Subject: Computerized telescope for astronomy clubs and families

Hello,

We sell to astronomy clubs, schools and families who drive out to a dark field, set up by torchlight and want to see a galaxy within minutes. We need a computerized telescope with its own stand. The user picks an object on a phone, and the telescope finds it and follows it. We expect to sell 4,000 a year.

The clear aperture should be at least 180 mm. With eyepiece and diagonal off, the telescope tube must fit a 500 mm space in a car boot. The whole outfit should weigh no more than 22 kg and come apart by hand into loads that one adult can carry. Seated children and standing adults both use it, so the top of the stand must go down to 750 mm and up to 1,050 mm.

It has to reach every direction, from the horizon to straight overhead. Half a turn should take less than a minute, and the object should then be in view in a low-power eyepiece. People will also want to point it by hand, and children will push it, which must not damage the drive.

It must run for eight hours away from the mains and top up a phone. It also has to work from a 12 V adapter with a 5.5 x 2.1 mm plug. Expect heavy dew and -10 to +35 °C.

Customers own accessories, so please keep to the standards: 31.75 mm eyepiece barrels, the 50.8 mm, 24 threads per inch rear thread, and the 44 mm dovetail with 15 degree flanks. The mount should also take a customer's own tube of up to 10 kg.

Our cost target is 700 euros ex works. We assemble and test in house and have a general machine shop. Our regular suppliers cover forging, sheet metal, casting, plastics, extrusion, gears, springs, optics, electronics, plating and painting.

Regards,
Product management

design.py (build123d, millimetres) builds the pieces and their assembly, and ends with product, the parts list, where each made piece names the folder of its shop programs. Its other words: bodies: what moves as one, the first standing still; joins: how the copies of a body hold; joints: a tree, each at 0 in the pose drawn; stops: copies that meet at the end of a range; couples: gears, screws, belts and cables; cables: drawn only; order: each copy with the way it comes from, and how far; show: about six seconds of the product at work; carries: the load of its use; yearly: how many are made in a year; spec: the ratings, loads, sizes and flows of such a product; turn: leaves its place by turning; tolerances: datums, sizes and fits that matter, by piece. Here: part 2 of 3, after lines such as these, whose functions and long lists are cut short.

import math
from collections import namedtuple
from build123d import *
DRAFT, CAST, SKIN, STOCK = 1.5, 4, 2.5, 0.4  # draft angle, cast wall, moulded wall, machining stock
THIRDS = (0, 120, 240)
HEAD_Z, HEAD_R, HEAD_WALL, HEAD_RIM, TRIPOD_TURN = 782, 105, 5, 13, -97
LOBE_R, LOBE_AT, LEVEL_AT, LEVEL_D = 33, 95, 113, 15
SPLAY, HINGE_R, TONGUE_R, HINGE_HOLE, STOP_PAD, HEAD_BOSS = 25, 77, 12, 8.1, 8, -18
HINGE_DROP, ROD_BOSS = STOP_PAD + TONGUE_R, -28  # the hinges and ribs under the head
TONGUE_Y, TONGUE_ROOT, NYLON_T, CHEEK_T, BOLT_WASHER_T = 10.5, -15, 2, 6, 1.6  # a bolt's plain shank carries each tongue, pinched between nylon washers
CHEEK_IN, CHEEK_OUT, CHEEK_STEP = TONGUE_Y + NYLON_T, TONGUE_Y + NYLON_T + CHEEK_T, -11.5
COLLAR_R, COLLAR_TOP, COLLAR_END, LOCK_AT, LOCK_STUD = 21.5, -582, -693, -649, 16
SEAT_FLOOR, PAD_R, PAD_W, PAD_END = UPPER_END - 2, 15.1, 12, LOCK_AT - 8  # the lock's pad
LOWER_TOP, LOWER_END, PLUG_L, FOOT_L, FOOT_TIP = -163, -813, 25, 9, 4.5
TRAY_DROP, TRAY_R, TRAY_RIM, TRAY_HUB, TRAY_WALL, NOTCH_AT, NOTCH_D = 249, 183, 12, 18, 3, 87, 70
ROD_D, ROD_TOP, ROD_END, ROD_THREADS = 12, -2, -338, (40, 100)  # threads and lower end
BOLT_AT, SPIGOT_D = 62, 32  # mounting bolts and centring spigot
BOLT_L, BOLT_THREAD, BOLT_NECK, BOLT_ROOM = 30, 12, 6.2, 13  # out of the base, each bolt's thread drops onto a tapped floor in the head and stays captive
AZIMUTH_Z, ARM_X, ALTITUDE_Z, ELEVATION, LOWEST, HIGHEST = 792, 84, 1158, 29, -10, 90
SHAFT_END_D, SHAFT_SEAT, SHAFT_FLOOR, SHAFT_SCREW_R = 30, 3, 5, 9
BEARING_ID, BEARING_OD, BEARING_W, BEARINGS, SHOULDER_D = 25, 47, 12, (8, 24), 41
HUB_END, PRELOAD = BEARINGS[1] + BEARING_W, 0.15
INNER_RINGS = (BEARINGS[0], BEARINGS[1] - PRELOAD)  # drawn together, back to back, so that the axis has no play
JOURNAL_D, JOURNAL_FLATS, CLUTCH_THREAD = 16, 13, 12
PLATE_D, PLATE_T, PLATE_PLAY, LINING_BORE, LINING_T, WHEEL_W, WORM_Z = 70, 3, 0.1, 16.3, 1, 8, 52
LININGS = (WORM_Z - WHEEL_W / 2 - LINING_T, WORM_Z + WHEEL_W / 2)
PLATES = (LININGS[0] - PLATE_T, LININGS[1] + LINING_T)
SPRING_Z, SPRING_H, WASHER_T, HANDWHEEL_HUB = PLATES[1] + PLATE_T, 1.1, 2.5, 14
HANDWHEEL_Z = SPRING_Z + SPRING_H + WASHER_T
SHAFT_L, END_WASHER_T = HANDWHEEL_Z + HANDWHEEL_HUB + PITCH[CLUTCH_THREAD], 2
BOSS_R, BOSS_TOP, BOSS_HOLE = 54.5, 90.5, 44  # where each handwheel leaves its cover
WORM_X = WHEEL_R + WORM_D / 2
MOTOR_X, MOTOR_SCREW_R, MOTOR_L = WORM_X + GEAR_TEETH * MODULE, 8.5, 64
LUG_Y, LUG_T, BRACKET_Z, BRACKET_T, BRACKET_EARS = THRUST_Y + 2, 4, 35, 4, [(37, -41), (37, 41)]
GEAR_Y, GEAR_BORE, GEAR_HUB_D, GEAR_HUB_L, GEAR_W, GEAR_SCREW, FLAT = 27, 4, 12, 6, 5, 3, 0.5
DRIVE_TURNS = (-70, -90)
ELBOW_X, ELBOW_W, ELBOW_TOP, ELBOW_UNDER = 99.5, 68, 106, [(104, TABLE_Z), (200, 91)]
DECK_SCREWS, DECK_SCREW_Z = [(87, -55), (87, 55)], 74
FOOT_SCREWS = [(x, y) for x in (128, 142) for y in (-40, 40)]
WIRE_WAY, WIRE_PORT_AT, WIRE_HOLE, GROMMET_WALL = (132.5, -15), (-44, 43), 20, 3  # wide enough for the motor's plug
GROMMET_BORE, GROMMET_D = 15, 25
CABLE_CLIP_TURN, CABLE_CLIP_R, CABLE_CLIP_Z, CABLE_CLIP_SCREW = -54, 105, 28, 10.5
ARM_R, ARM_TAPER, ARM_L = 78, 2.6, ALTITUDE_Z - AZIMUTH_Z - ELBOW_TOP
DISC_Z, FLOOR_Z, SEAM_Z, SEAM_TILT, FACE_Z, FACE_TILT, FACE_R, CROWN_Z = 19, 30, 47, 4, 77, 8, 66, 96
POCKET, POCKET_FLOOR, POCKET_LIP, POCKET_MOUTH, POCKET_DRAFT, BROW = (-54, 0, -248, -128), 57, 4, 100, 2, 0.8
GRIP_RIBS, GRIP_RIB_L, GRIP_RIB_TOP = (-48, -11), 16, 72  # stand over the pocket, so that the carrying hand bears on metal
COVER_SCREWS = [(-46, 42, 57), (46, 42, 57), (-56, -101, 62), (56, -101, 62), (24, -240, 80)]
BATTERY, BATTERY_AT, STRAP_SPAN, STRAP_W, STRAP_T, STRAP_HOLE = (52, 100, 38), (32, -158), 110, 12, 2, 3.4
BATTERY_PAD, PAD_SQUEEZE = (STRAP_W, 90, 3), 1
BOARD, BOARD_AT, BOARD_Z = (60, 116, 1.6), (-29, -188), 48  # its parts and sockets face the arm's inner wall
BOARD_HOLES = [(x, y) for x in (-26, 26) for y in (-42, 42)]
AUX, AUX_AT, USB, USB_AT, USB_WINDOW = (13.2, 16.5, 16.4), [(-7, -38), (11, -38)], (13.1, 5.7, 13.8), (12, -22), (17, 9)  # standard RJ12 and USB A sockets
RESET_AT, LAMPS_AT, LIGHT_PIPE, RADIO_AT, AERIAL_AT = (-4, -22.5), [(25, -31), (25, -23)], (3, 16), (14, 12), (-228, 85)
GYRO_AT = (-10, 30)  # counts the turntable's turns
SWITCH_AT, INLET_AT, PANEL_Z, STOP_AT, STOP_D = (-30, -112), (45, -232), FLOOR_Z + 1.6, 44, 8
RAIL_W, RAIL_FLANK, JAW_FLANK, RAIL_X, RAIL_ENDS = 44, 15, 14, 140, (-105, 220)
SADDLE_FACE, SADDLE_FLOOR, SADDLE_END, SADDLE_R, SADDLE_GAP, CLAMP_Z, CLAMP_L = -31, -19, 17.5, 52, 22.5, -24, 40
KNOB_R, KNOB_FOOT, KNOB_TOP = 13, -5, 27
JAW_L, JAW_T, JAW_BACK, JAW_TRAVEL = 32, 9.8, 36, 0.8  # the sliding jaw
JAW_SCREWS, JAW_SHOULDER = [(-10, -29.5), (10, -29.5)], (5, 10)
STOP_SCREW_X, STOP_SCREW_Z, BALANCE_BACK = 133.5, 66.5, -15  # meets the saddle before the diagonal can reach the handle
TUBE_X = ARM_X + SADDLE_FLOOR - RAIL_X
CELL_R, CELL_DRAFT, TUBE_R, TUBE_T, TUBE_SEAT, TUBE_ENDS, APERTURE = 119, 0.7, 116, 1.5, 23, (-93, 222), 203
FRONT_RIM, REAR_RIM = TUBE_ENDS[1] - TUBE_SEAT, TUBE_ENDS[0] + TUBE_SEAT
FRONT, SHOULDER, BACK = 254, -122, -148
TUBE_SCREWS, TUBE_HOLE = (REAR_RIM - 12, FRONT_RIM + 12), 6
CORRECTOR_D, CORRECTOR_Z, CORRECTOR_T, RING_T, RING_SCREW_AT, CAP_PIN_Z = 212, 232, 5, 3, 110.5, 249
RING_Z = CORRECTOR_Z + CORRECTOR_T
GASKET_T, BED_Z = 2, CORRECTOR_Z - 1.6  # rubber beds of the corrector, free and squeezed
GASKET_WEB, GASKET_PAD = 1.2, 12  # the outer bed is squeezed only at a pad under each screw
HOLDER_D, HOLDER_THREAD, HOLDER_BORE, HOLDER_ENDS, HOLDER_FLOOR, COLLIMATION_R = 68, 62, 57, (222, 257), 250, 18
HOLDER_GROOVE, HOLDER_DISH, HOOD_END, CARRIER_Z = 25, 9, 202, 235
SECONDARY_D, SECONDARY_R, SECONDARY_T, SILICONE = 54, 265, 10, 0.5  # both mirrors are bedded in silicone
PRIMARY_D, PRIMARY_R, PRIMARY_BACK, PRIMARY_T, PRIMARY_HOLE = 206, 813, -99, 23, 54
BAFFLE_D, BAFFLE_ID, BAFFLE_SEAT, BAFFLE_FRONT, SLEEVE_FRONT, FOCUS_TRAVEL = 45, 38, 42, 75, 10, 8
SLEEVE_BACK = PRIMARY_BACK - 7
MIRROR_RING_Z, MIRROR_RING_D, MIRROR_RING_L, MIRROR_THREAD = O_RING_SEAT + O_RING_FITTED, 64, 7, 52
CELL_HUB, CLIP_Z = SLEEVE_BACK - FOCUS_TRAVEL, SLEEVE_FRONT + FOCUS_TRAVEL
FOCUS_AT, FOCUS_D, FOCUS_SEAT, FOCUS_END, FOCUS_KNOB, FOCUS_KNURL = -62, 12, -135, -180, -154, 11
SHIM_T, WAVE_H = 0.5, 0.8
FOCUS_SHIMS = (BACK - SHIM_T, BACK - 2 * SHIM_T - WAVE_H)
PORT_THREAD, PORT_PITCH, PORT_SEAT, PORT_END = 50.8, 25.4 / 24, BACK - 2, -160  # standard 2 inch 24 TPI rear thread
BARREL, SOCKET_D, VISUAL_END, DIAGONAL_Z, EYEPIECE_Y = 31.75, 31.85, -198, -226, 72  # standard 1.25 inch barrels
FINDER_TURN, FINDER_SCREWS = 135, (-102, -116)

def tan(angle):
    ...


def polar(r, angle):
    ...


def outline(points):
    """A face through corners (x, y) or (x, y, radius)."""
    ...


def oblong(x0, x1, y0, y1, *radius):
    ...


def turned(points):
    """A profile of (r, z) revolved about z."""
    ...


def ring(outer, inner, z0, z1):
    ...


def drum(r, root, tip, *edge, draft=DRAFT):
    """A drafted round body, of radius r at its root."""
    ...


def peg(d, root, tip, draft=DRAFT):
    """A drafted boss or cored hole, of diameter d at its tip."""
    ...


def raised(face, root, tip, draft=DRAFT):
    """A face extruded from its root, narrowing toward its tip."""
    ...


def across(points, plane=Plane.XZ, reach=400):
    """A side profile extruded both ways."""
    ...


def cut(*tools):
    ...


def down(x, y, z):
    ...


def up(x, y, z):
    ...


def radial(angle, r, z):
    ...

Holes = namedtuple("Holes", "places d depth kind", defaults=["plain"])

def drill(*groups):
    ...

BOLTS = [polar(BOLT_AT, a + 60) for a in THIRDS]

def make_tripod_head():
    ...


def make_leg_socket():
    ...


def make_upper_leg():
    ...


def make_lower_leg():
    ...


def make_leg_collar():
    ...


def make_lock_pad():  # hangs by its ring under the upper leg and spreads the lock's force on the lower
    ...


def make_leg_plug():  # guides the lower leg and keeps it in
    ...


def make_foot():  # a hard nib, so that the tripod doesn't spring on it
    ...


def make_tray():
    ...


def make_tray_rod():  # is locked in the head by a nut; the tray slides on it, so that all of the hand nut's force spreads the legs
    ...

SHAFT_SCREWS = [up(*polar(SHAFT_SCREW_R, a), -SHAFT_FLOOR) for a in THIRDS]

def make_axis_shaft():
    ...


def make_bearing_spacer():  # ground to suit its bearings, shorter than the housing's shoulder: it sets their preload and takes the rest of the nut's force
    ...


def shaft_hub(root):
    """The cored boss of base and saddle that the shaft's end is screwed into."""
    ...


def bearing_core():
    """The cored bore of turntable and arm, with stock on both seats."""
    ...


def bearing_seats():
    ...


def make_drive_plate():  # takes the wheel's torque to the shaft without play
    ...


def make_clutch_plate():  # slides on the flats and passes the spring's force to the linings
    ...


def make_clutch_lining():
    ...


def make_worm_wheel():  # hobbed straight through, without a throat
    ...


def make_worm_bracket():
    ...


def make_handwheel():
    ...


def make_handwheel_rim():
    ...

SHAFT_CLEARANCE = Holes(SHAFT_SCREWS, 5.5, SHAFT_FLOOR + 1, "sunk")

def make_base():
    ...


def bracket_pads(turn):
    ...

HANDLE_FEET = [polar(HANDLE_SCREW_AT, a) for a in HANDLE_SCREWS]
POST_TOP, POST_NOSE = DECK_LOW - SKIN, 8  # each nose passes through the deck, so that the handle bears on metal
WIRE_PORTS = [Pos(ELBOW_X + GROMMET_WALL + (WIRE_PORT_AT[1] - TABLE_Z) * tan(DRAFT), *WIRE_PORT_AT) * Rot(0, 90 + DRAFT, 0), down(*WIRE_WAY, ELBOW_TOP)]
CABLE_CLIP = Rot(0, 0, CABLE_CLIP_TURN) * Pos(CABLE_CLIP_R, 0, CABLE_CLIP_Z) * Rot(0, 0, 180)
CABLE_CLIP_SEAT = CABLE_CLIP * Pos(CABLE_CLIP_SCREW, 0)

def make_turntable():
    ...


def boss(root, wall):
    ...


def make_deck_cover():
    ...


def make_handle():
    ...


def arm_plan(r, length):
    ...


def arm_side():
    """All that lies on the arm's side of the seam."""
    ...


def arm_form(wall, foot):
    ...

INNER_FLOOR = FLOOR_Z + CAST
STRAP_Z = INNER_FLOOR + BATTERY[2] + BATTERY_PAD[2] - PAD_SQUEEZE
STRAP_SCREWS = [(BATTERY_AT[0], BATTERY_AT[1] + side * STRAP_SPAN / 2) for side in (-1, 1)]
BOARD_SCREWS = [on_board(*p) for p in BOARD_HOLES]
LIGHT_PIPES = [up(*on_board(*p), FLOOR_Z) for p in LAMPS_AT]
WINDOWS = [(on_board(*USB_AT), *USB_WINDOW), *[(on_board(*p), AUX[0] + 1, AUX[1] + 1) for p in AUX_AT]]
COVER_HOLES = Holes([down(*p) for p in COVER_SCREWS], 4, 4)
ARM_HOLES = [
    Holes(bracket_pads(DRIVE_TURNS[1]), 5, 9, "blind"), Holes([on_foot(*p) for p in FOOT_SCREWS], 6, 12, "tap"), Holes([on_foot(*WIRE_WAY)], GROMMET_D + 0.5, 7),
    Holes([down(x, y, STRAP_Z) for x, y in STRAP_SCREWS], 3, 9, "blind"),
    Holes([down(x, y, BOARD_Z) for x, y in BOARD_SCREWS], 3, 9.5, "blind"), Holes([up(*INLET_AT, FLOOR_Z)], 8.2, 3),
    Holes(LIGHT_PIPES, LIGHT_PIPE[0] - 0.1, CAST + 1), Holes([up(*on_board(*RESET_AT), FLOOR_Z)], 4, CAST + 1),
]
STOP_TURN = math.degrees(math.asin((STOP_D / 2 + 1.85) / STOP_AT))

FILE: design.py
def switch_window():
    """The 19.4 x 13 cut-out of a standard 21 x 15 rocker switch, in a wall thinned for its clips."""
    return [Pos(*SWITCH_AT) * room for room in (raised(oblong(-9.75, 9.75, -6.55, 6.55), FLOOR_Z, PANEL_Z), raised(oblong(-13, 13, -9, 9, 2), INNER_FLOOR, PANEL_Z, 10))]

def arm_casting():
    with BuildPart() as arm:
        add(arm_form(0, 0))
        with BuildPart(mode=Mode.SUBTRACT):
            add(arm_form(CAST, 6.5))
            cut(*[raised(oblong(y - 6, y + 6, -ARM_L, 9.5 - ARM_L), FLOOR_Z, 70) for y in {y for x, y in FOOT_SCREWS}])
            with PolarLocations(0, 6, 30):
                cut(raised(oblong(26, 76, -1.8, 1.8), DISC_Z, FLOOR_Z + 2.5))
        add(arm_side(), mode=Mode.INTERSECT)
        add([peg(BEARING_OD + 9, DISC_Z + 1, z) for z in (BEARINGS[0], HUB_END)])
        cut(bearing_core())
        with Locations(*bracket_pads(DRIVE_TURNS[1])):
            add(peg(10, DISC_Z + 1 - BRACKET_Z, 0))
        with Locations(polar(STOP_AT, -HIGHEST - STOP_TURN), polar(STOP_AT, -LOWEST + STOP_TURN)):
            add(peg(STOP_D, DISC_Z + 1, 11))
        for x, y, z in COVER_SCREWS:
            root = DISC_Z if y > 0 else FLOOR_Z
            add(Pos(x, y) * peg(12, root + 1, z))
            cut(Pos(x, y) * peg(7.2, root, z - 3))
        with Locations(*STRAP_SCREWS):
            add(peg(6.5, FLOOR_Z + 1, STRAP_Z))
        with Locations(*BOARD_SCREWS):
            add(peg(6.5, FLOOR_Z + 1, BOARD_Z))
        with Locations(*[(BATTERY_AT[0] + side * (BATTERY[0] / 2 + 1.7), BATTERY_AT[1]) for side in (-1, 1)]):
            add(raised(oblong(-1.5, 1.5, -30, 30), FLOOR_Z + 1, INNER_FLOOR + 10))
        grip = POCKET[3] + SKIN + 0.2 - (POCKET_MOUTH - INNER_FLOOR) * tan(POCKET_DRAFT)
        add([raised(oblong(x - 2.8, x + 2.8, grip, grip + GRIP_RIB_L), INNER_FLOOR, GRIP_RIB_TOP, POCKET_DRAFT) for x in GRIP_RIBS])
        cut(*switch_window(), Pos(*INLET_AT) * peg(20, INNER_FLOOR, PANEL_Z, 10))
        cut(*[Pos(*p) * raised(oblong(-w / 2, w / 2, -h / 2, h / 2, 0.6), FLOOR_Z, INNER_FLOOR) for p, w, h in WINDOWS])
    return arm.part


def make_arm():
    with BuildPart() as arm:
        add(arm_casting())
        cut(*bearing_seats(), raised(oblong(-80, 80, -ARM_L - 5, -ARM_L), 0, 80, 0))
        drill(COVER_HOLES, *ARM_HOLES)
    return arm.part


def cover_form(wall):
    with BuildPart() as form:
        with BuildSketch(Plane.XZ.offset(240)):
            with Locations((0, CROWN_Z - 25)):
                Ellipse(88 - wall, 25 - wall)
                Rectangle(176 - 2 * wall, 50, align=(Align.CENTER, Align.MAX))
        bow = Axis((0, -240, CROWN_Z - 800), (-1, 0, 0))  # the cover bows in toward the altitude axis
        revolve([face.rotate(bow, -3) for face in form.pending_faces], bow, 20)
        cone = [(0, -wall), (FACE_R - wall / 2, -wall), (FACE_R + 36 - wall / 2, -wall - 45), (0, -wall - 45)]
        with Locations(Pos(0, -4, FACE_Z) * Rot(-FACE_TILT, 0, 0)):
            add(turned(cone))
            if not wall:
                add(turned([(FACE_R - 4, 0), (FACE_R - 3, 1.2), (FACE_R - 1.6, 1.2), (FACE_R - 0.6, 0)]))
        add(raised(arm_plan(ARM_R + 0.3 - wall, ARM_L + 0.3 - wall), 38, 100), mode=Mode.INTERSECT)
        add(boss(60, wall))
        cut(arm_side())
    return form.part


def pocket(wall):
    """The grip, open to the side over a lip along the seam."""
    x0, x1, y0, y1 = POCKET
    well, notch = [raised(oblong(x - wall, x1 + wall, y0 - wall, y1 + wall, 4 + wall), POCKET_MOUTH, POCKET_FLOOR - wall, POCKET_DRAFT) for x in (x0, -100)]
    return well + (notch - Pos(0, 0, POCKET_LIP - wall) * arm_side())


def make_arm_cover():
    within = cover_form(1)
    with BuildPart() as cover:
        add([cover_form(0), cover_form(-BROW) & raised(oblong(-90, POCKET[1] + 3, POCKET[3] - 4, POCKET[3] + 6), 40, POCKET_MOUTH)])
        cut(cover_form(SKIN))
        add([pocket(SKIN) & raised(arm_plan(ARM_R - 2, ARM_L), 0, 70, 0), pocket(SKIN) & within])
        add([Pos(x, y) * peg(7, z + 20, z, 1) & within for x, y, z in COVER_SCREWS])
        cut(pocket(0), ring(2 * BOSS_HOLE, 0, BOSS_TOP - SKIN, BOSS_TOP))
        cut(*[Pos(x, y) * peg(2.6, z, z + 12, 0.6) for x, y, z in COVER_SCREWS])
    return cover.part


def make_battery_strap():
    with BuildPart() as strap:
        with BuildSketch():
            SlotCenterToCenter(STRAP_SPAN, STRAP_W, rotation=90)
            with GridLocations(0, STRAP_SPAN, 1, 2):
                Circle(STRAP_HOLE / 2, mode=Mode.SUBTRACT)
        extrude(amount=STRAP_T)
    return strap.part


def make_battery_pad():
    with BuildPart() as pad:
        Box(*BATTERY_PAD, align=(Align.CENTER, Align.CENTER, Align.MIN))
    return pad.part


def make_control_board():
    with BuildPart() as board:
        with BuildSketch():
            Rectangle(*BOARD[:2])
            with Locations(*BOARD_HOLES):
                Circle(1.6, mode=Mode.SUBTRACT)
            with Locations(*[(x + side * 5.08, y - 1.15) for x, y in AUX_AT for side in (-1, 1)]):  # the sockets' pegs and lugs
                Circle(1.625, mode=Mode.SUBTRACT)
            with Locations(*[Pos(*USB_AT) * lug for lug in (Pos(0, 2.39), Pos(-6.57, -1.78) * Rot(0, 0, 90), Pos(6.57, -1.78) * Rot(0, 0, 90))]):
                SlotOverall(2.3, 1.3, mode=Mode.SUBTRACT)
        extrude(amount=BOARD[2])
    return board.part


SADDLE_HOLES = [SHAFT_CLEARANCE, Holes([radial(-90, 58, CLAMP_Z)], 6, 22, "tap"), Holes([up(x, y, SADDLE_FLOOR) for x, y in JAW_SCREWS], 4, 10.5, "tap")]


def jaw_pocket(wall):
    x, y = JAW_L / 2 + 1.1 + wall, JAW_BACK + JAW_TRAVEL + 1.4 + wall
    return raised(oblong(-x, x, -y, -10, 1.5 + wall), -45, SADDLE_FLOOR + wall)


def saddle_casting():
    undercut = (SADDLE_FLOOR - SADDLE_FACE) * tan(JAW_FLANK) + 2 * STOCK
    upper, lower, floor, under = RAIL_W / 2 - undercut, undercut - SADDLE_GAP, SADDLE_FLOOR - STOCK, SADDLE_FLOOR + CAST
    with BuildPart() as saddle:
        add(turned([(0, SADDLE_FACE), (SADDLE_R, SADDLE_FACE, 2), (SADDLE_R + 2, 11, 4), (SADDLE_R + 5.5, 15), (SADDLE_R + 5.6, SADDLE_END), (0, SADDLE_END)]))
        add(raised(oblong(-15, 15, -59, -15, 4), SADDLE_END, -38))
        cut(across([(lower, floor), (upper, floor), (upper + 0.8, -45), (lower - 0.8, -45)], Plane.YZ), jaw_pocket(0))
        with BuildPart(mode=Mode.SUBTRACT):
            add([drum(SADDLE_R - 2, SADDLE_END, SADDLE_FACE + CAST, 1), raised(oblong(-10.5, 10.5, -54.5, -15, 2), SADDLE_END, -34)])
            cut(across([(-26.5, under, 1), (26, under, 1), (27, -45), (-27.5, -45)], Plane.YZ), jaw_pocket(CAST + 1))
            cut(raised(oblong(36, 56, -3, 3), SADDLE_FACE, SADDLE_END - 0.5))  # meets the arm's two stops
            with PolarLocations(0, 6):
                cut(raised(oblong(17, 56, -2.2, 2.2), SADDLE_FACE, 2))
            with Locations(*JAW_SCREWS):
                cut(peg(10, under, SADDLE_FLOOR + 9))
        add(shaft_hub(under - 1))
        cut(peg(SPIGOT_D - 1, floor, -SHAFT_FLOOR))
    return saddle.part


def make_saddle():  # both walls are undercut, so that the rail stays in with the knob undone
    lean = 20 * tan(JAW_FLANK)
    with BuildPart() as saddle:
        add(saddle_casting())
        channel = [(-SADDLE_GAP, SADDLE_FLOOR), (RAIL_W / 2, SADDLE_FLOOR), (RAIL_W / 2 - lean, SADDLE_FLOOR - 20), (lean - SADDLE_GAP, SADDLE_FLOOR - 20)]
        cut(across(channel, Plane.YZ), ring(SHAFT_END_D, 0, 0, SHAFT_SEAT))
        drill(*SADDLE_HOLES)
    return saddle.part


JAW_TOP = SADDLE_FLOOR - JAW_T
JAW = [(-JAW_BACK, SADDLE_FLOOR), (-JAW_BACK, JAW_TOP), (JAW_T * tan(RAIL_FLANK) - RAIL_W / 2, JAW_TOP), (-RAIL_W / 2, SADDLE_FLOOR)]
JAW_HOLES = [Holes([up(x, y, JAW_TOP) for x, y in JAW_SCREWS], JAW_SHOULDER[0] + 2 * JAW_TRAVEL, JAW_T + 1)]


def make_clamp_jaw():  # slides under two shoulder screws and wedges the rail flat on the floor
    with BuildPart() as jaw:
        add(across(JAW, Plane.YZ, JAW_L / 2))
        drill(*JAW_HOLES)
    return jaw.part


def knob_form(wall):
    with BuildPart() as form:
        add(drum(KNOB_R - wall, KNOB_FOOT + wall, KNOB_TOP, draft=-0.8 if wall else 1))
        with PolarLocations(11.8, 6):
            add(drum(4.7 - wall, KNOB_FOOT + wall, KNOB_TOP, draft=-0.6 if wall else 1.6))
    return form.part


def make_clamp_knob():
    with BuildPart() as knob:
        add(knob_form(0))
        cut(knob_form(2.6))
        add(peg(15, -3, 6.5))
        cut(make_hex_bolt(6, CLAMP_L))
    return knob.part


# ---------------------------------------------------------------- optical tube
def cell_r(z):
    return CELL_R - min(abs(z - FRONT_RIM), abs(z - REAR_RIM)) * tan(CELL_DRAFT)


def tube_holes(z, d=5.5):
    return Holes([radial(a, CELL_R, z) for a in THIRDS], d, 6)


CELL_SEAT = 2 * TUBE_R + 0.5
RING_TURNS = range(15, 360, 60)
RING_SCREWS = [polar(RING_SCREW_AT, a) for a in RING_TURNS]
CAP_PINS = [radial(a, cell_r(CAP_PIN_Z), CAP_PIN_Z) for a in (90, 270)]
FRONT_HOLES = [tube_holes(TUBE_SCREWS[1]), Holes([down(x, y, RING_Z) for x, y in RING_SCREWS], 3, 11, "tap"), Holes(CAP_PINS, 2.5, 5)]
CORRECTOR_SEAT, LEDGE = CORRECTOR_D + 2.4, BED_Z - 3.5

def front_cell_casting():
    top, seat = BED_Z + STOCK, TUBE_ENDS[1] - STOCK
    with BuildPart() as cell:
        add(turned([(CELL_R, FRONT_RIM), (cell_r(FRONT), FRONT, 1), (115.4, FRONT, 1), (114.6, top), (APERTURE / 2 + 0.2, top), (APERTURE / 2, LEDGE),
                    (114, LEDGE, 1), (114.3, seat), (TUBE_R - 0.9, seat), (TUBE_R - 0.2, FRONT_RIM)]))
        with Locations(*RING_SCREWS):
            add(peg(9.4, BED_Z, RING_Z))
    return cell.part


def make_front_cell():
    with BuildPart() as cell:
        add(front_cell_casting())
        cut(ring(CELL_SEAT, 0, FRONT_RIM, TUBE_ENDS[1]), ring(CORRECTOR_SEAT, 0, BED_Z, RING_Z))
        drill(*FRONT_HOLES)
    return cell.part

FINDER = Rot(0, 0, FINDER_TURN) * Pos(CELL_R, 0, REAR_RIM) * Rot(0, CELL_DRAFT, 0) * Pos(0, 0, -REAR_RIM)
REAR_HOLES = [
    tube_holes(TUBE_SCREWS[0]), Holes([up(FOCUS_AT, 0, BACK)], FOCUS_D, FOCUS_SEAT - BACK + 1, "ream"),
    Holes([FINDER * radial(0, 0, z) for z in FINDER_SCREWS], 4, 7, "tap"),
]


def rear_cell_casting():
    seat, floor, port = TUBE_ENDS[0] + STOCK, BACK + CAST, PORT_THREAD / 2 + STOCK
    with BuildPart() as cell:
        add(turned([(CELL_R, REAR_RIM), (cell_r(SHOULDER), SHOULDER, 6), (85, BACK, 10), (0, BACK), (0, floor), (83.6, floor, 6),
                    (113, SHOULDER + 1.2, 3), (113.8, seat), (TUBE_R - 0.9, seat), (TUBE_R - 0.2, REAR_RIM)]))
        with PolarLocations(0, 6, 30):
            add(raised(oblong(24, 120, -1.8, 1.8), BACK, -119) & turned([(0, BACK + 2), (84, BACK + 2), (115.5, SHOULDER), (115.5, -100), (0, -100)]))
        add([peg(2 * port, BACK + 1, PORT_END), peg(58, BACK + 1, PORT_SEAT - STOCK), peg(BAFFLE_SEAT + 9, floor - 1, CELL_HUB + STOCK)])
        add(Pos(FOCUS_AT, 0) * peg(21, floor - 1, FOCUS_SEAT))
        cut(drum(BAFFLE_SEAT / 2 - 0.2, CELL_HUB + STOCK, PORT_END, draft=0.7), Pos(FOCUS_AT, 0) * peg(FOCUS_D - 1.5, FOCUS_SEAT, BACK))
    return cell.part


def make_rear_cell():
    with BuildPart() as cell:
        add(rear_cell_casting())
        cut(ring(CELL_SEAT, 0, TUBE_ENDS[0], REAR_RIM), ring(BAFFLE_SEAT, 0, PORT_END, CELL_HUB), ring(60, 0, CELL_HUB, CELL_HUB + 1))
        cut(ring(60, PORT_THREAD, PORT_END, PORT_SEAT))
        drill(*REAR_HOLES)
    return cell.part


def make_tube():
    with BuildPart() as tube:
        add(ring(2 * TUBE_R, 2 * (TUBE_R - TUBE_T), *TUBE_ENDS))
        drill(*[tube_holes(z, TUBE_HOLE) for z in TUBE_SCREWS])
    return tube.part


FLOCK_T, FLOCK_R, FLOCK_ENDS, FLOCK_HOLE = 0.5, TUBE_R - TUBE_T, (REAR_RIM, TUBE_ENDS[1]), 12


def make_flock_lining():  # swallows the stray light that paint would glance onto the mirror
    with BuildPart() as lining:
        add(ring(2 * FLOCK_R, 2 * (FLOCK_R - FLOCK_T), *FLOCK_ENDS))
        drill(tube_holes(TUBE_SCREWS[1], FLOCK_HOLE))
    return lining.part


RAIL_HALF = [(CELL_R, 5), (118.35, 13), (117.6, 18.5), (127, RAIL_W / 2 - 13 * tan(RAIL_FLANK)), (RAIL_X, RAIL_W / 2)]
RAIL = RAIL_HALF + [(x, -y) for x, y in RAIL_HALF[::-1]]
STOP_SCREW = Pos(STOP_SCREW_X, (RAIL_X - STOP_SCREW_X) * tan(RAIL_FLANK) - RAIL_W / 2) * radial(-90 - RAIL_FLANK, 0, STOP_SCREW_Z)
RAIL_HOLES = [
    Holes([radial(0, RAIL_X, TUBE_SCREWS[0])], 5.5, 22, "sunk"), Holes([radial(180, -CELL_R, TUBE_SCREWS[1])], 5, 13, "blind"), Holes([STOP_SCREW], 4, 9.5, "blind"),
]


def make_rail():
    with BuildPart() as rail:
        add(raised(outline(RAIL), *RAIL_ENDS, 0))
        drill(*RAIL_HOLES)
    return rail.part


def gasket(outer, inner, thick):
    """An angle section that beds and centres one edge of the corrector."""
    with BuildPart() as angle:
        add(ring(outer, inner, CORRECTOR_Z - thick, RING_Z - 1.5))
        cut(make_corrector())
    return angle.part


def make_corrector_gasket():
    under = CORRECTOR_Z - GASKET_T
    with BuildPart() as bed:
        add(gasket(CORRECTOR_SEAT, CORRECTOR_D - 3, GASKET_T))
        with BuildSketch(Plane.XY.offset(under)):
            Circle(CELL_R)
            with Locations(*[Rot(0, 0, a) * Pos(RING_SCREW_AT, 0) for a in RING_TURNS]):
                Rectangle(GASKET_PAD + 2, GASKET_PAD, mode=Mode.SUBTRACT)
        extrude(amount=GASKET_T - GASKET_WEB, mode=Mode.SUBTRACT)
    return bed.part


def make_holder_gasket():
    return gasket(HOLDER_D, HOLDER_THREAD, GASKET_T)


def make_retaining_ring():
    with BuildPart() as retainer:
        add(turned([(APERTURE / 2, RING_Z), (114.3, RING_Z), (114.2, RING_Z + RING_T), (103.5, RING_Z + RING_T), (APERTURE / 2 + 0.1, RING_Z + 1.2)]))
        drill(Holes([down(x, y, RING_Z + RING_T) for x, y in RING_SCREWS], 3.4, RING_T))
    return retainer.part


HOLDER = [(HOLDER_THREAD / 2 - 0.7, HOLDER_ENDS[0]), (HOLDER_THREAD / 2, HOLDER_ENDS[0] + 0.7), (HOLDER_THREAD / 2, RING_Z), (HOLDER_D / 2, RING_Z),
          (HOLDER_D / 2, HOLDER_ENDS[1] - 2), (HOLDER_D / 2 - 2, HOLDER_ENDS[1])]
COLLIMATION = [polar(COLLIMATION_R, a + 20) for a in THIRDS]
COLLIMATION_SEAT = HOLDER_ENDS[1] - 2.5


def make_secondary_holder():
    face = HOLDER_ENDS[1]
    with BuildPart() as holder:
        add(turned([*HOLDER, (0, face), (0, HOLDER_FLOOR), (HOLDER_BORE / 2, HOLDER_FLOOR), (HOLDER_BORE / 2, HOLDER_ENDS[0])]))
        cut(*[ring(2 * r + 2, 2 * r - 2, face - 1, face) for r in (HOLDER_GROOVE, HOLDER_DISH)])
        with Locations(*[(x, y, face) for x, y in COLLIMATION]):
            CounterBoreHole(1.7, 3, face - COLLIMATION_SEAT)
    return holder.part


HOOD_THREAD_END = HOLDER_ENDS[0] - 2
HOOD_INSIDE = [(HOLDER_D / 2 - 1, HOOD_END), (HOLDER_THREAD / 2 + 0.8, HOOD_THREAD_END), (HOLDER_THREAD / 2, HOOD_THREAD_END), (HOLDER_THREAD / 2, BED_Z)]
HOOD = [(HOLDER_D / 2, HOOD_END), (HOLDER_D / 2, BED_Z)]


def make_secondary_baffle():
    with BuildPart() as hood:
        add(turned(HOOD + HOOD_INSIDE[::-1]))
    return hood.part


CARRIER_TOP = CARRIER_Z + 10
CARRIER = [(HOLDER_BORE / 2 - 0.3, CARRIER_Z), (HOLDER_BORE / 2 - 0.3, CARRIER_TOP), (5, CARRIER_TOP), (1.5, HOLDER_FLOOR)]
CARRIER_HOLES = [Holes([down(x, y, CARRIER_TOP) for x, y in COLLIMATION], 3, 11, "tap")]

CARRIER_BED = SECONDARY_D - 4


def make_mirror_carrier():  # tilts on its central pivot; the mirror rests on its rim, held by three pads of silicone in the recess
    with BuildPart() as carrier:
        add(turned([(0, CARRIER_Z), *CARRIER, (0, HOLDER_FLOOR)]))
        cut(ring(CARRIER_BED, 0, CARRIER_Z, CARRIER_Z + SILICONE))
        drill(*CARRIER_HOLES)
    return carrier.part


BAFFLE_BACK, CLIP_GROOVE = BACK + 2, (42.5, CLIP_Z, CLIP_Z + 1.85)
BAFFLE = [(BAFFLE_SEAT / 2 - 0.5, BAFFLE_BACK), (BAFFLE_SEAT / 2 + 0.04, BAFFLE_BACK + 2), (BAFFLE_SEAT / 2 + 0.04, CELL_HUB),
          (BAFFLE_D / 2 - 0.02, CELL_HUB), (BAFFLE_D / 2 - 0.02, BAFFLE_FRONT - 0.5), (BAFFLE_D / 2 - 0.52, BAFFLE_FRONT)]


def make_baffle_tube():
    with BuildPart() as baffle:
        add(turned([(BAFFLE_ID / 2, BAFFLE_BACK), *BAFFLE, (BAFFLE_ID / 2, BAFFLE_FRONT)]))
        cut(ring(BAFFLE_D + 1, *CLIP_GROOVE))
    return baffle.part


SLEEVE_R, SLEEVE_BOSS, FOCUS_TAB = 38, SLEEVE_BACK - 4, PRIMARY_BACK - 0.5
SLEEVE_HOLES = [Holes([up(FOCUS_AT, 0, SLEEVE_BOSS)], 6, 12, "tap")]
HUB_R, HUB_TOP, SLEEVE_WAIST = PRIMARY_HOLE / 2, MIRROR_RING_Z + MIRROR_RING_L + 1, (SLEEVE_BACK + SLEEVE_FRONT) / 2
MIRROR_SEAT = [  # thread, shoulder, centring land, room for the silicone, flange
    (MIRROR_THREAD / 2 - 0.7, HUB_TOP), (MIRROR_THREAD / 2, HUB_TOP - 0.7), (MIRROR_THREAD / 2, MIRROR_RING_Z), (HUB_R - 0.1, MIRROR_RING_Z),
    (HUB_R - 0.1, MIRROR_RING_Z - 8), (HUB_R - SILICONE, MIRROR_RING_Z - 9), (HUB_R - SILICONE, PRIMARY_BACK), (SLEEVE_R + 0.5, PRIMARY_BACK),
]


def sleeve_casting():
    with BuildPart() as sleeve:
        add([drum(SLEEVE_R, SLEEVE_BACK, PRIMARY_BACK + STOCK), drum(HUB_R + 0.6, PRIMARY_BACK, HUB_TOP, draft=0.7), drum(MIRROR_THREAD / 2 - 0.8, HUB_TOP, SLEEVE_FRONT, draft=0.6)])
        add(raised(outline([(-25, -22), (-25, 22), (FOCUS_AT - 9, 7, 6), (FOCUS_AT - 9, -7, 6)]), SLEEVE_BACK, FOCUS_TAB))
        add([Pos(FOCUS_AT, 0) * peg(12, SLEEVE_BACK + 1, SLEEVE_BOSS), raised(oblong(30, SLEEVE_R + 0.5, -5, 5), SLEEVE_BACK, SLEEVE_BACK + 3, 0.6)])  # and a pad for the gate
        cut(*[drum(BAFFLE_D / 2 - 0.3, end, SLEEVE_WAIST, draft=0.7) for end in (SLEEVE_BACK, SLEEVE_FRONT)], Pos(FOCUS_AT, 0) * peg(4, SLEEVE_BOSS, PRIMARY_BACK))
    return sleeve.part


def make_mirror_sleeve():  # its slide and the mirror's seat are turned in one chucking
    with BuildPart() as sleeve:
        add(sleeve_casting())
        cut(ring(BAFFLE_D, 0, SLEEVE_BACK, SLEEVE_FRONT), turned([*MIRROR_SEAT, (SLEEVE_R + 0.5, HUB_TOP)]))
        drill(*SLEEVE_HOLES)
    return sleeve.part


MIRROR_RING_TOP, MIRROR_RING_MOUTH = MIRROR_RING_Z + MIRROR_RING_L, MIRROR_RING_Z + 2


def make_mirror_ring():  # knurled; screwed home on the sleeve's shoulder, it can't pinch the glass
    with BuildPart() as retainer:
        add(ring(MIRROR_RING_D, MIRROR_THREAD, MIRROR_RING_Z, MIRROR_RING_TOP))
        cut(ring(MIRROR_THREAD + 0.4, 0, MIRROR_RING_Z, MIRROR_RING_MOUTH))
    return retainer.part


FOCUS_TOP, FOCUS_GROOVE = FOCUS_SEAT + 4, (9, FOCUS_SHIMS[1] - 1.1, FOCUS_SHIMS[1] + 0.05)
FOCUS_NUT = [(FOCUS_KNURL / 2 - 0.5, FOCUS_END), (FOCUS_KNURL / 2, FOCUS_END + 0.5), (FOCUS_KNURL / 2, FOCUS_KNOB),
             (FOCUS_D / 2 - 0.025, FOCUS_KNOB), (FOCUS_D / 2 - 0.025, FOCUS_SEAT), (8, FOCUS_SEAT), (8, FOCUS_TOP)]
FOCUS_THREAD_END = FOCUS_TOP - 12


def make_focus_nut():  # knurled under the knob
    with BuildPart() as nut:
        add(turned([*FOCUS_NUT, (3, FOCUS_TOP), (3, FOCUS_THREAD_END), (3.2, FOCUS_THREAD_END), (3.2, FOCUS_END)]))
        cut(ring(FOCUS_D + 1, *FOCUS_GROOVE))
    return nut.part


def make_focus_knob():
    with BuildPart() as knob:
        add(drum(10.5, FOCUS_KNOB, FOCUS_END - 3, 2))
        with PolarLocations(10, 12):
            add(drum(1.4, FOCUS_KNOB, FOCUS_END + 1, draft=0.5))
        cut(ring(FOCUS_KNURL - 0.6, 0, FOCUS_END, FOCUS_KNOB))
    return knob.part


VISUAL_NUT, VISUAL_MOUTH = PORT_END - 5, PORT_SEAT - 3
VISUAL = [(20.5, VISUAL_END), (21, VISUAL_END + 0.5), (21, VISUAL_NUT - 8), (29, VISUAL_NUT - 3), (29, PORT_SEAT)]
VISUAL_INSIDE = [(SOCKET_D / 2, VISUAL_END), (SOCKET_D / 2, VISUAL_NUT), (PORT_THREAD / 2, VISUAL_NUT), (PORT_THREAD / 2, VISUAL_MOUTH),
                 (PORT_THREAD / 2 + 0.3, VISUAL_MOUTH), (PORT_THREAD / 2 + 0.3, PORT_SEAT)]
VISUAL_SCREW = VISUAL_END + 12
VISUAL_HOLES = [Holes([radial(180, 21, VISUAL_SCREW)], 4, 7, "tap")]


def make_visual_back():
    with BuildPart() as back:
        add(turned(VISUAL + VISUAL_INSIDE[::-1]))
        drill(*VISUAL_HOLES)
    return back.part


# ---------------------------------------------------------------- bought parts
HEADS = {"cap": {4: (7, 4), 5: (8.5, 5), 6: (10, 6), 8: (13, 8)}, "button": {4: (7.6, 2.2), 5: (9.5, 2.75)}, "pan": {3: (5.6, 2.4), 3.5: (6.6, 2.9), 4: (8, 3.1)}, "thumb": {4: (16, 3.5)}}
HEXAGONS = {5: (8, 4.7), 6: (10, 4), 8: (13, 4), 10: (14, 3), 12: (18, 10.8)}


def shank(d, length):
    return [(d / 2, -length + 0.6), (d / 2 - 0.6, -length), (0, -length)]


def make_screw(kind, d, length):
    if kind == "sunk":
        head, top = [(1.12 * d, 0), (d / 2, -0.62 * d)], 0
    elif kind == "set":
        head, top = [(d / 2, 0)], 0
    else:
        wide, top = HEADS[kind][d]
        head = [(wide / 2 - 0.4, top), (wide / 2, top - 0.4)] if kind in ("cap", "thumb") else [(wide / 4, top), (wide / 2, top / 3)]
        head += [(wide / 2, 0), (d / 2, 0)]
    with BuildPart() as screw:
        add(turned([(0, top), *head, *shank(d, length)]))
        with BuildSketch(Plane.XY.offset(top)):
            if kind == "pan":
                Rectangle(d, 0.7)
                Rectangle(0.7, d)
            else:
                RegularPolygon(0.3 * d, 6)
        extrude(amount=-0.4 * d, mode=Mode.SUBTRACT)
    return screw.part


def hexagon(d, height=None):
    flats, high = HEXAGONS[d]
    with BuildPart() as part:
        with BuildSketch():
            RegularPolygon(flats / 2, 6, major_radius=False)
        extrude(amount=height or high)
    return part.part


def make_nut(d, height=None):
    with BuildPart() as nut:
        add(hexagon(d, height))
        Hole(d / 2)
    return nut.part


def make_lock_nut(d, high, collar, top):
    with BuildPart() as nut:
        add([make_nut(d, high), ring(collar, d, high, top)])
    return nut.part


def make_tube_nut():
    return make_lock_nut(5, HEXAGONS[5][1], 7.2, 6.2)


def make_jaw_screw():
    d, long = JAW_SHOULDER
    with BuildPart() as screw:
        add(turned([(0, long + 4), (4.5, long + 4), (4.5, long), (d / 2, long), (d / 2, 0), (1.5, 0), (1.5, -2), (2, -2), *shank(4, 8)]))
        with BuildSketch(Plane.XY.offset(long + 4)):
            RegularPolygon(1.45, 6)
        extrude(amount=-2, mode=Mode.SUBTRACT)
    return screw.part


def make_hex_bolt(d, length):
    with BuildPart() as bolt:
        add([hexagon(d), turned([(0, 0), (d / 2, 0), *shank(d, length)])])
    return bolt.part


def make_star_knob(d, high, hub, thread, stud=0):
    with BuildPart() as knob:
        with BuildSketch(Plane.XY.offset(high / 2)) as star:
            Circle(d / 2)
            with PolarLocations(d * 0.56, 7):
                Circle(d * 0.15, mode=Mode.SUBTRACT)
            fillet(star.vertices(), d * 0.06)
        extrude(amount=high / 2)
        add(ring(hub, 0, 0, high / 2))
        if stud:
            add(turned([(0, 0), (thread / 2, 0), *shank(thread, stud)]))
        else:
            Hole(thread / 2)
    return knob.part


def make_mounting_bolt():
    with BuildPart() as bolt:
        add(make_star_knob(40, 26, 14, 8, BOLT_L))
        cut(ring(9, BOLT_NECK, BOLT_THREAD - BOLT_L, 0))
    return bolt.part


def make_bearing_nut():
    with BuildPart() as nut:
        add(turned([(BEARING_ID / 2, 0), (16, 0), (19, 1.7), (19, 7), (BEARING_ID / 2, 7)]))
        with PolarLocations(19, 4):
            Box(4, 5, 20, mode=Mode.SUBTRACT)
    return nut.part


def make_disc_spring():  # 1.6 high when free; pressed to 1.1 it gives 830 N
    return turned([(12.5, 0), (12.5, 0.9), (6.1, SPRING_H), (6.1, SPRING_H - 0.9)])


def make_bush():
    return turned([(3, -4), (5, -4), (5, 0), (7, 0), (7, 2), (3, 2)])


def make_wave_washer():  # 1.4 high when free
    rise = (WAVE_H - 0.2) / 2
    rims = [Edge.make_spline([(*polar(r, a), rise + polar(rise, 3 * a)[0]) for a in range(0, 360, 10)], periodic=True) for r in (6.1, 9)]
    with BuildPart() as washer:
        extrude(Face.make_surface_from_curves(*rims), 0.2, dir=(0, 0, 1))
    return washer.part


def make_grommet():
    half = [(GROMMET_BORE / 2, 2, 0.4), (GROMMET_D / 2, 2, 0.8), (GROMMET_D / 2, 0, 0.8), (WIRE_HOLE / 2, 0)]
    return turned(half + [(r, -GROMMET_WALL - z, *edge) for r, z, *edge in half[::-1]])


def make_cable_clip():
    with BuildPart() as clip:
        add(across([(-3.7, 0, 3.6), (15.5, 0), (15.5, 2.4), (3.7, 2.4), (3.7, 7.4, 3.6), (-3.7, 7.4, 3.6)], reach=5))
        drill(Holes([radial(90, 5, 3.7)], 5, 10), Holes([down(CABLE_CLIP_SCREW, 0, 2.4)], 4.4, 3))
    return clip.part


def make_motor():
    with BuildPart() as motor:
        add([ring(25, 0, -21, 0), ring(24.4, 0, -52, -21), ring(22, 0, -MOTOR_L, -52), ring(7, 0, 0, 2.5)])
        cut(ring(GEAR_BORE + 0.06, 0, -6, 3))
        drill(Holes([down(0, side * MOTOR_SCREW_R, 0) for side in (-1, 1)], 3, 5))
    return motor.part


def make_motor_shaft():
    with BuildPart() as shaft:
        add(ring(GEAR_BORE, 0, -5.9, 12))
        cut(raised(oblong(-3, 3, -3, FLAT - GEAR_BORE / 2), 4, 15, 0))
    return shaft.part


ROCKER = Pos(0, 0, 1)


def make_switch():
    with BuildPart() as switch:
        add([raised(oblong(-10.5, 10.5, -7.5, 7.5, 1), 0, 2, 0), raised(oblong(-9.45, 9.45, -6.35, 6.35), -12.5, 0, 0)])
        with PolarLocations(9.4, 2):
            add(across([(0, -0.8), (0, -8.1), (0.75, -2.9)], reach=2.85))
        cut(raised(oblong(-8.45, 8.45, -5.65, 5.65), -4.6, 2, 0), ROCKER * radial(90, 0, 0) * ring(1.3, 0, -6.1, 6.1))
        with Locations((0, 0, -16.25), (7, 0, -16.25)):
            Box(0.8, 4.8, 7.5)
    return switch.part


def make_rocker():
    with BuildPart() as rocker:
        with Locations(ROCKER * Rot(0, -10, 0)):
            add(across([(-8.3, -2), (8.3, -2), (8.3, 2.76), (0, 1.3), (-8.3, 2.76)], reach=5.5) & radial(90, 0, 0) * ring(16.6, 0, -6, 6))
            add(radial(90, 0, 0) * ring(1.2, 0, -6.05, 6.05))
    return rocker.part


def make_inlet():
    return turned([(0, -13), (3.25, -13), (3.25, -8), (4, -8), (4, 0), (5, 0), (5, 2), (2.8, 2), (2.8, -7), (0, -7)])


def make_socket(body, mouth, key):
    """A top-entry socket: the plug's mouth, and beside it a notch for its latch or in it a tongue."""
    with BuildPart() as socket:
        Box(*body, align=(Align.CENTER, Align.CENTER, Align.MIN))
        with BuildSketch(Plane.XY.offset(body[2])):
            Rectangle(*mouth)
            with Locations((0, key[2])):
                Rectangle(*key[:2], mode=Mode.ADD if key[2] > mouth[1] / 2 else Mode.SUBTRACT)
        extrude(amount=4 - body[2], mode=Mode.SUBTRACT)
    return socket.part


def make_light_pipe():  # drawn over its crush ribs, which give way in the hole
    return turned([(0, 1), (2, 1, 0.5), (2, 0), (LIGHT_PIPE[0] / 2, 0), *shank(*LIGHT_PIPE)])


def make_battery():
    return raised(oblong(-BATTERY[0] / 2, BATTERY[0] / 2, -BATTERY[1] / 2, BATTERY[1] / 2, 3), 0, BATTERY[2], 0)

def make_corrector():  # its aspheric figure, some hundredths deep, is drawn flat
    return ring(CORRECTOR_D, HOLDER_THREAD + 2.2, CORRECTOR_Z, RING_Z)


def make_primary():
    with BuildPart() as glass:
        add(ring(PRIMARY_D, PRIMARY_HOLE, PRIMARY_BACK, PRIMARY_BACK + PRIMARY_T + 10))
        with Locations((0, 0, PRIMARY_BACK + PRIMARY_T + PRIMARY_R)):
            Sphere(PRIMARY_R, mode=Mode.SUBTRACT)
    return glass.part


def make_secondary():
    with BuildPart() as glass:
        add(ring(SECONDARY_D, 0, CARRIER_Z - SECONDARY_T - 1, CARRIER_Z))
        with Locations((0, 0, CARRIER_Z - SECONDARY_T + SECONDARY_R)):
            Sphere(SECONDARY_R, mode=Mode.INTERSECT)
    return glass.part


def make_clip(groove, outside, thick, gap):
    with BuildPart() as clip:
        add(ring(outside, groove, 0, thick))
        cut(raised(oblong(0, outside, -gap / 2, gap / 2), 0, thick, 0))
    return clip.part


EYEPIECE = Pos(0, EYEPIECE_Y, DIAGONAL_Z) * Rot(-90, 0, 0)
EYEPIECE_SCREW = -10

def make_diagonal():
    with BuildPart() as diagonal:
        add(Pos(0, 0, DIAGONAL_Z) * across([(-23, 23), (23, 23), (23, -23), (15, -23), (-23, 15)], Plane.YZ, 21))
        add([ring(38, 0, DIAGONAL_Z + 23, VISUAL_END), ring(BARREL, 0, VISUAL_END, VISUAL_END + 28), EYEPIECE * ring(40, 0, 23 - EYEPIECE_Y, 0)])
        light_way = ring(27, 0, DIAGONAL_Z - 20, VISUAL_END + 28) + EYEPIECE * ring(26, 0, -20 - EYEPIECE_Y, 0)
        cut(light_way - Pos(0, 0, DIAGONAL_Z) * across([(-40, 40), (-40, -40), (40, -40)], Plane.YZ), EYEPIECE * ring(SOCKET_D, 0, -30, 0))
        drill(Holes([EYEPIECE * radial(180, 20, EYEPIECE_SCREW)], 4, 6))
    return diagonal.part


def make_eyepiece():
    return turned([(13.5, -25), (BARREL / 2, -25), (BARREL / 2, 0), (19, 0), (19.5, 14), (20, 14), (20, 41), (17, 43), (17, 51), (19.5, 57), (16, 57), (13, 50), (0, 50), (0, 0), (13.5, 0)])


def make_finder():
    with BuildPart() as finder:
        add(across([(-1, -122), (4, -122), (4, -95), (18, -90), (20, -5), (12, -5), (8, -80), (-1, -82)], reach=8))
        cut(Pos(-CELL_R, 0) * ring(2 * CELL_R, 0, SHOULDER, REAR_RIM))
        add(Pos(31, 0) * ring(28, 22, -30, 15))
        drill(Holes([radial(0, 4, z) for z in FINDER_SCREWS], 4.5, 5))
    return finder.part


# ---------------------------------------------------------------- frames
HEAD = Pos(0, 0, HEAD_Z) * Rot(0, 0, TRIPOD_TURN)
LEGS = [HEAD * Rot(0, 0, a) * Pos(HINGE_R, 0, -HINGE_DROP) * Rot(0, -SPLAY, 0) for a in THIRDS]
LOCKS = [leg * radial(180, PAD_R + LOCK_STUD, LOCK_AT) for leg in LEGS]
TABLE = Pos(0, 0, AZIMUTH_Z)
BASE = TABLE * Rot(0, 0, TRIPOD_TURN)
ARM = Plane((ARM_X, 0, ALTITUDE_Z), x_dir=(0, 1, 0), z_dir=(1, 0, 0)).location
SADDLE = ARM * Rot(0, 0, -ELEVATION)
CLAMP = SADDLE * radial(-90, JAW_BACK + CLAMP_L, CLAMP_Z)
AXES = [BASE, SADDLE]
DRIVES = [housing * Rot(0, 0, turn) for housing, turn in zip((TABLE, ARM), DRIVE_TURNS)]
WORMS = [drive * Pos(WORM_X, 0, WORM_Z) * Rot(-90, 0, 0) for drive in DRIVES]
MOTORS = [drive * Pos(MOTOR_X, 0, WORM_Z) * Rot(-90, 0, 0) for drive in DRIVES]
HANDWHEELS = [axis * Pos(0, 0, HANDWHEEL_Z) * Rot(0, 0, turn) for axis, turn in zip(AXES, (40, 60))]
OTA = Pos(TUBE_X, 0, ALTITUDE_Z) * Rot(90 - ELEVATION, 0, 0)
FOCUS = OTA * Pos(FOCUS_AT, 0)
THUMBS = [OTA * radial(180, BARREL / 2 + 8, VISUAL_SCREW), OTA * EYEPIECE * radial(180, BARREL / 2 + 8, EYEPIECE_SCREW)]
SWITCH = ARM * up(*SWITCH_AT, FLOOR_Z)
PARTS_SIDE = ARM * Pos(*BOARD_AT, BOARD_Z) * Rot(0, 180, 0)
AERIAL = ARM * Pos(POCKET[1] + SKIN - (POCKET_MOUTH - AERIAL_AT[1]) * tan(POCKET_DRAFT), *AERIAL_AT) * Rot(0, 90 + POCKET_DRAFT, 0)
NUT_R = TUBE_R - TUBE_T - 0.1


def copies(part, frames, places=(Pos(),)):
    return [frame * place * part for frame in frames for place in places]


def along(*heights):
    return [Pos(0, 0, z) for z in heights]


if __name__ == "__main__":
    assembly = Compound(children=[
        HEAD * make_tripod_head(),  # Tripod head-1
        HEAD * Pos(LEVEL_AT, 0) * drum(LEVEL_D / 2, 0, 7, 2, draft=0),  # Bubble level-1
        *copies(make_screw("cap", 8, 60), LEGS, [radial(90, CHEEK_OUT + BOLT_WASHER_T, 0)]),  # Hinge bolt
        *copies(ring(16, 8.4, 0, BOLT_WASHER_T), LEGS, [radial(a, CHEEK_OUT, 0) for a in (90, -90)]),  # Hinge washer
        *copies(make_lock_nut(8, 6.8, 12, 9.2), LEGS, [radial(-90, CHEEK_OUT + BOLT_WASHER_T, 0)]),  # Hinge nut
        *copies(ring(2 * TONGUE_R, 8.4, 0, NYLON_T), LEGS, [radial(a, TONGUE_Y, 0) for a in (90, -90)]),  # Friction washer
        *copies(make_leg_socket(), LEGS),  # Leg socket
        *copies(make_upper_leg(), LEGS),  # Upper leg
        *copies(make_leg_collar(), LEGS),  # Leg collar
        *copies(make_lock_pad(), LEGS),  # Lock pad
        *copies(make_lower_leg(), LEGS),  # Lower leg
        *copies(make_leg_plug(), LEGS, along(LOWER_TOP)),  # Leg plug
        *copies(make_foot(), LEGS, along(LOWER_END)),  # Foot
        *copies(make_star_knob(25, 16, 12, 5, LOCK_STUD), LOCKS),  # Leg lock
        HEAD * make_tray_rod(),  # Tray rod-1
        HEAD * up(0, 0, ROD_BOSS) * make_nut(ROD_D, 6),  # Rod nut-1
        HEAD * Pos(0, 0, -TRAY_DROP) * make_tray(),  # Tray-1
        HEAD * up(0, 0, -TRAY_DROP - TRAY_HUB) * make_star_knob(50, 26, 22, ROD_D),  # Tray nut-1
        *copies(make_mounting_bolt(), [HEAD], [up(x, y, HEAD_BOSS) for x, y in BOLTS]),  # Mounting bolt
        BASE * make_base(),  # Base-1
        TABLE * make_turntable(),  # Turntable-1
        TABLE * make_deck_cover(),  # Deck cover-1
        *copies(make_screw("pan", 3, 10), [TABLE], [down(x, y, DECK_SCREW_Z + SKIN) for x, y in DECK_SCREWS]),  # Pan screw
        TABLE * make_handle(),  # Handle-1
        *copies(make_screw("cap", 4, 12), [TABLE], [up(x, y, POST_TOP - 3.5) for x, y in HANDLE_FEET]),  # Handle screw
        ARM * make_arm(),  # Arm-1
        *copies(make_screw("cap", 6, 14), [TABLE], [up(x, y, ELBOW_TOP - CAST) for x, y in FOOT_SCREWS]),  # Arm screw
        ARM * make_arm_cover(),  # Arm cover-1
        *copies(make_screw("pan", 3.5, 13), [ARM], [up(x, y, z - 3) for x, y, z in COVER_SCREWS]),  # Cover screw
        ARM * Pos(*BATTERY_AT, INNER_FLOOR) * make_battery(),  # Battery-1
        ARM * Pos(*BATTERY_AT, STRAP_Z - BATTERY_PAD[2]) * make_battery_pad(),  # Battery pad-1
        ARM * Pos(*BATTERY_AT, STRAP_Z) * make_battery_strap(),  # Battery strap-1
        *copies(make_screw("pan", 3, 10), [ARM], [down(x, y, STRAP_Z + STRAP_T) for x, y in STRAP_SCREWS]),  # Pan screw
        PARTS_SIDE * Pos(0, 0, -BOARD[2]) * make_control_board(),  # Control board-1
        *copies(make_socket(AUX, (9.9, 6.9), (4.1, 3, 4.5)), [PARTS_SIDE], [Pos(*p) for p in AUX_AT]),  # AUX socket
        PARTS_SIDE * Pos(*USB_AT) * make_socket(USB, (12.5, 5.1), (11.1, 1.8, 1)),  # USB socket-1
        PARTS_SIDE * Pos(*GYRO_AT) * raised(oblong(-1.5, 1.5, -1.25, 1.25), 0, 0.9, 0),  # Gyroscope-1
        *copies(make_light_pipe(), [ARM], LIGHT_PIPES),  # Light pipe
        AERIAL * raised(oblong(-3, 3, -7.5, 7.5), 0, 0.2, 0),  # Aerial-1
        *copies(make_screw("pan", 3, 10), [ARM], [down(x, y, BOARD_Z + BOARD[2]) for x, y in BOARD_SCREWS]),  # Pan screw
        SWITCH * make_switch(),  # Power switch-1
        SWITCH * make_rocker(),  # Rocker-1
        ARM * up(*INLET_AT, FLOOR_Z) * make_inlet(),  # Power inlet-1
        ARM * Pos(*INLET_AT, PANEL_Z) * make_nut(8),  # Inlet nut-1
        *copies(make_grommet(), [TABLE], WIRE_PORTS),  # Grommet
        TABLE * CABLE_CLIP * make_cable_clip(),  # Cable clip-1
        TABLE * CABLE_CLIP_SEAT * Pos(0, 0, 2.4) * ring(9, 4.3, 0, 0.8),  # Clip washer-1
        TABLE * CABLE_CLIP_SEAT * Pos(0, 0, 3.2) * make_screw("pan", 4, 10),  # Clip screw-1
        *copies(make_axis_shaft(), AXES),  # Axis shaft
        *copies(make_screw("sunk", 5, 12), AXES, SHAFT_SCREWS),  # Shaft screw
        *copies(ring(32, BEARING_ID, 0, BEARING_W), AXES, along(*INNER_RINGS)),  # Bearing inner ring
        *copies(ring(BEARING_OD, 32.4, 0, BEARING_W), AXES, along(*BEARINGS)),  # Bearing outer ring
        *copies(make_bearing_spacer(), AXES),  # Bearing spacer
        *copies(make_bearing_nut(), AXES, along(HUB_END - PRELOAD)),  # Bearing nut
        *copies(make_drive_plate(), AXES, along(PLATES[0])),  # Drive plate
        *copies(make_clutch_plate(), AXES, along(PLATES[1])),  # Clutch plate
        *copies(make_clutch_lining(), AXES, along(*LININGS)),  # Clutch lining
        *copies(make_worm_wheel(), DRIVES, along(WORM_Z)),  # Worm wheel
        *copies(make_disc_spring(), AXES, along(SPRING_Z)),  # Disc spring
        *copies(ring(24, 13, 0, WASHER_T), AXES, along(SPRING_Z + SPRING_H)),  # Clutch washer
        *copies(make_nut(CLUTCH_THREAD), HANDWHEELS),  # Handwheel nut
        *copies(make_handwheel(), HANDWHEELS),  # Handwheel
        *copies(make_handwheel_rim(), HANDWHEELS),  # Handwheel rim
        *copies(ring(15, 5.3, 0, END_WASHER_T), AXES, along(SHAFT_L)),  # End washer
        *copies(make_screw("button", 5, 10), AXES, along(SHAFT_L + END_WASHER_T)),  # End screw
        *copies(make_worm_bracket(), DRIVES),  # Worm bracket
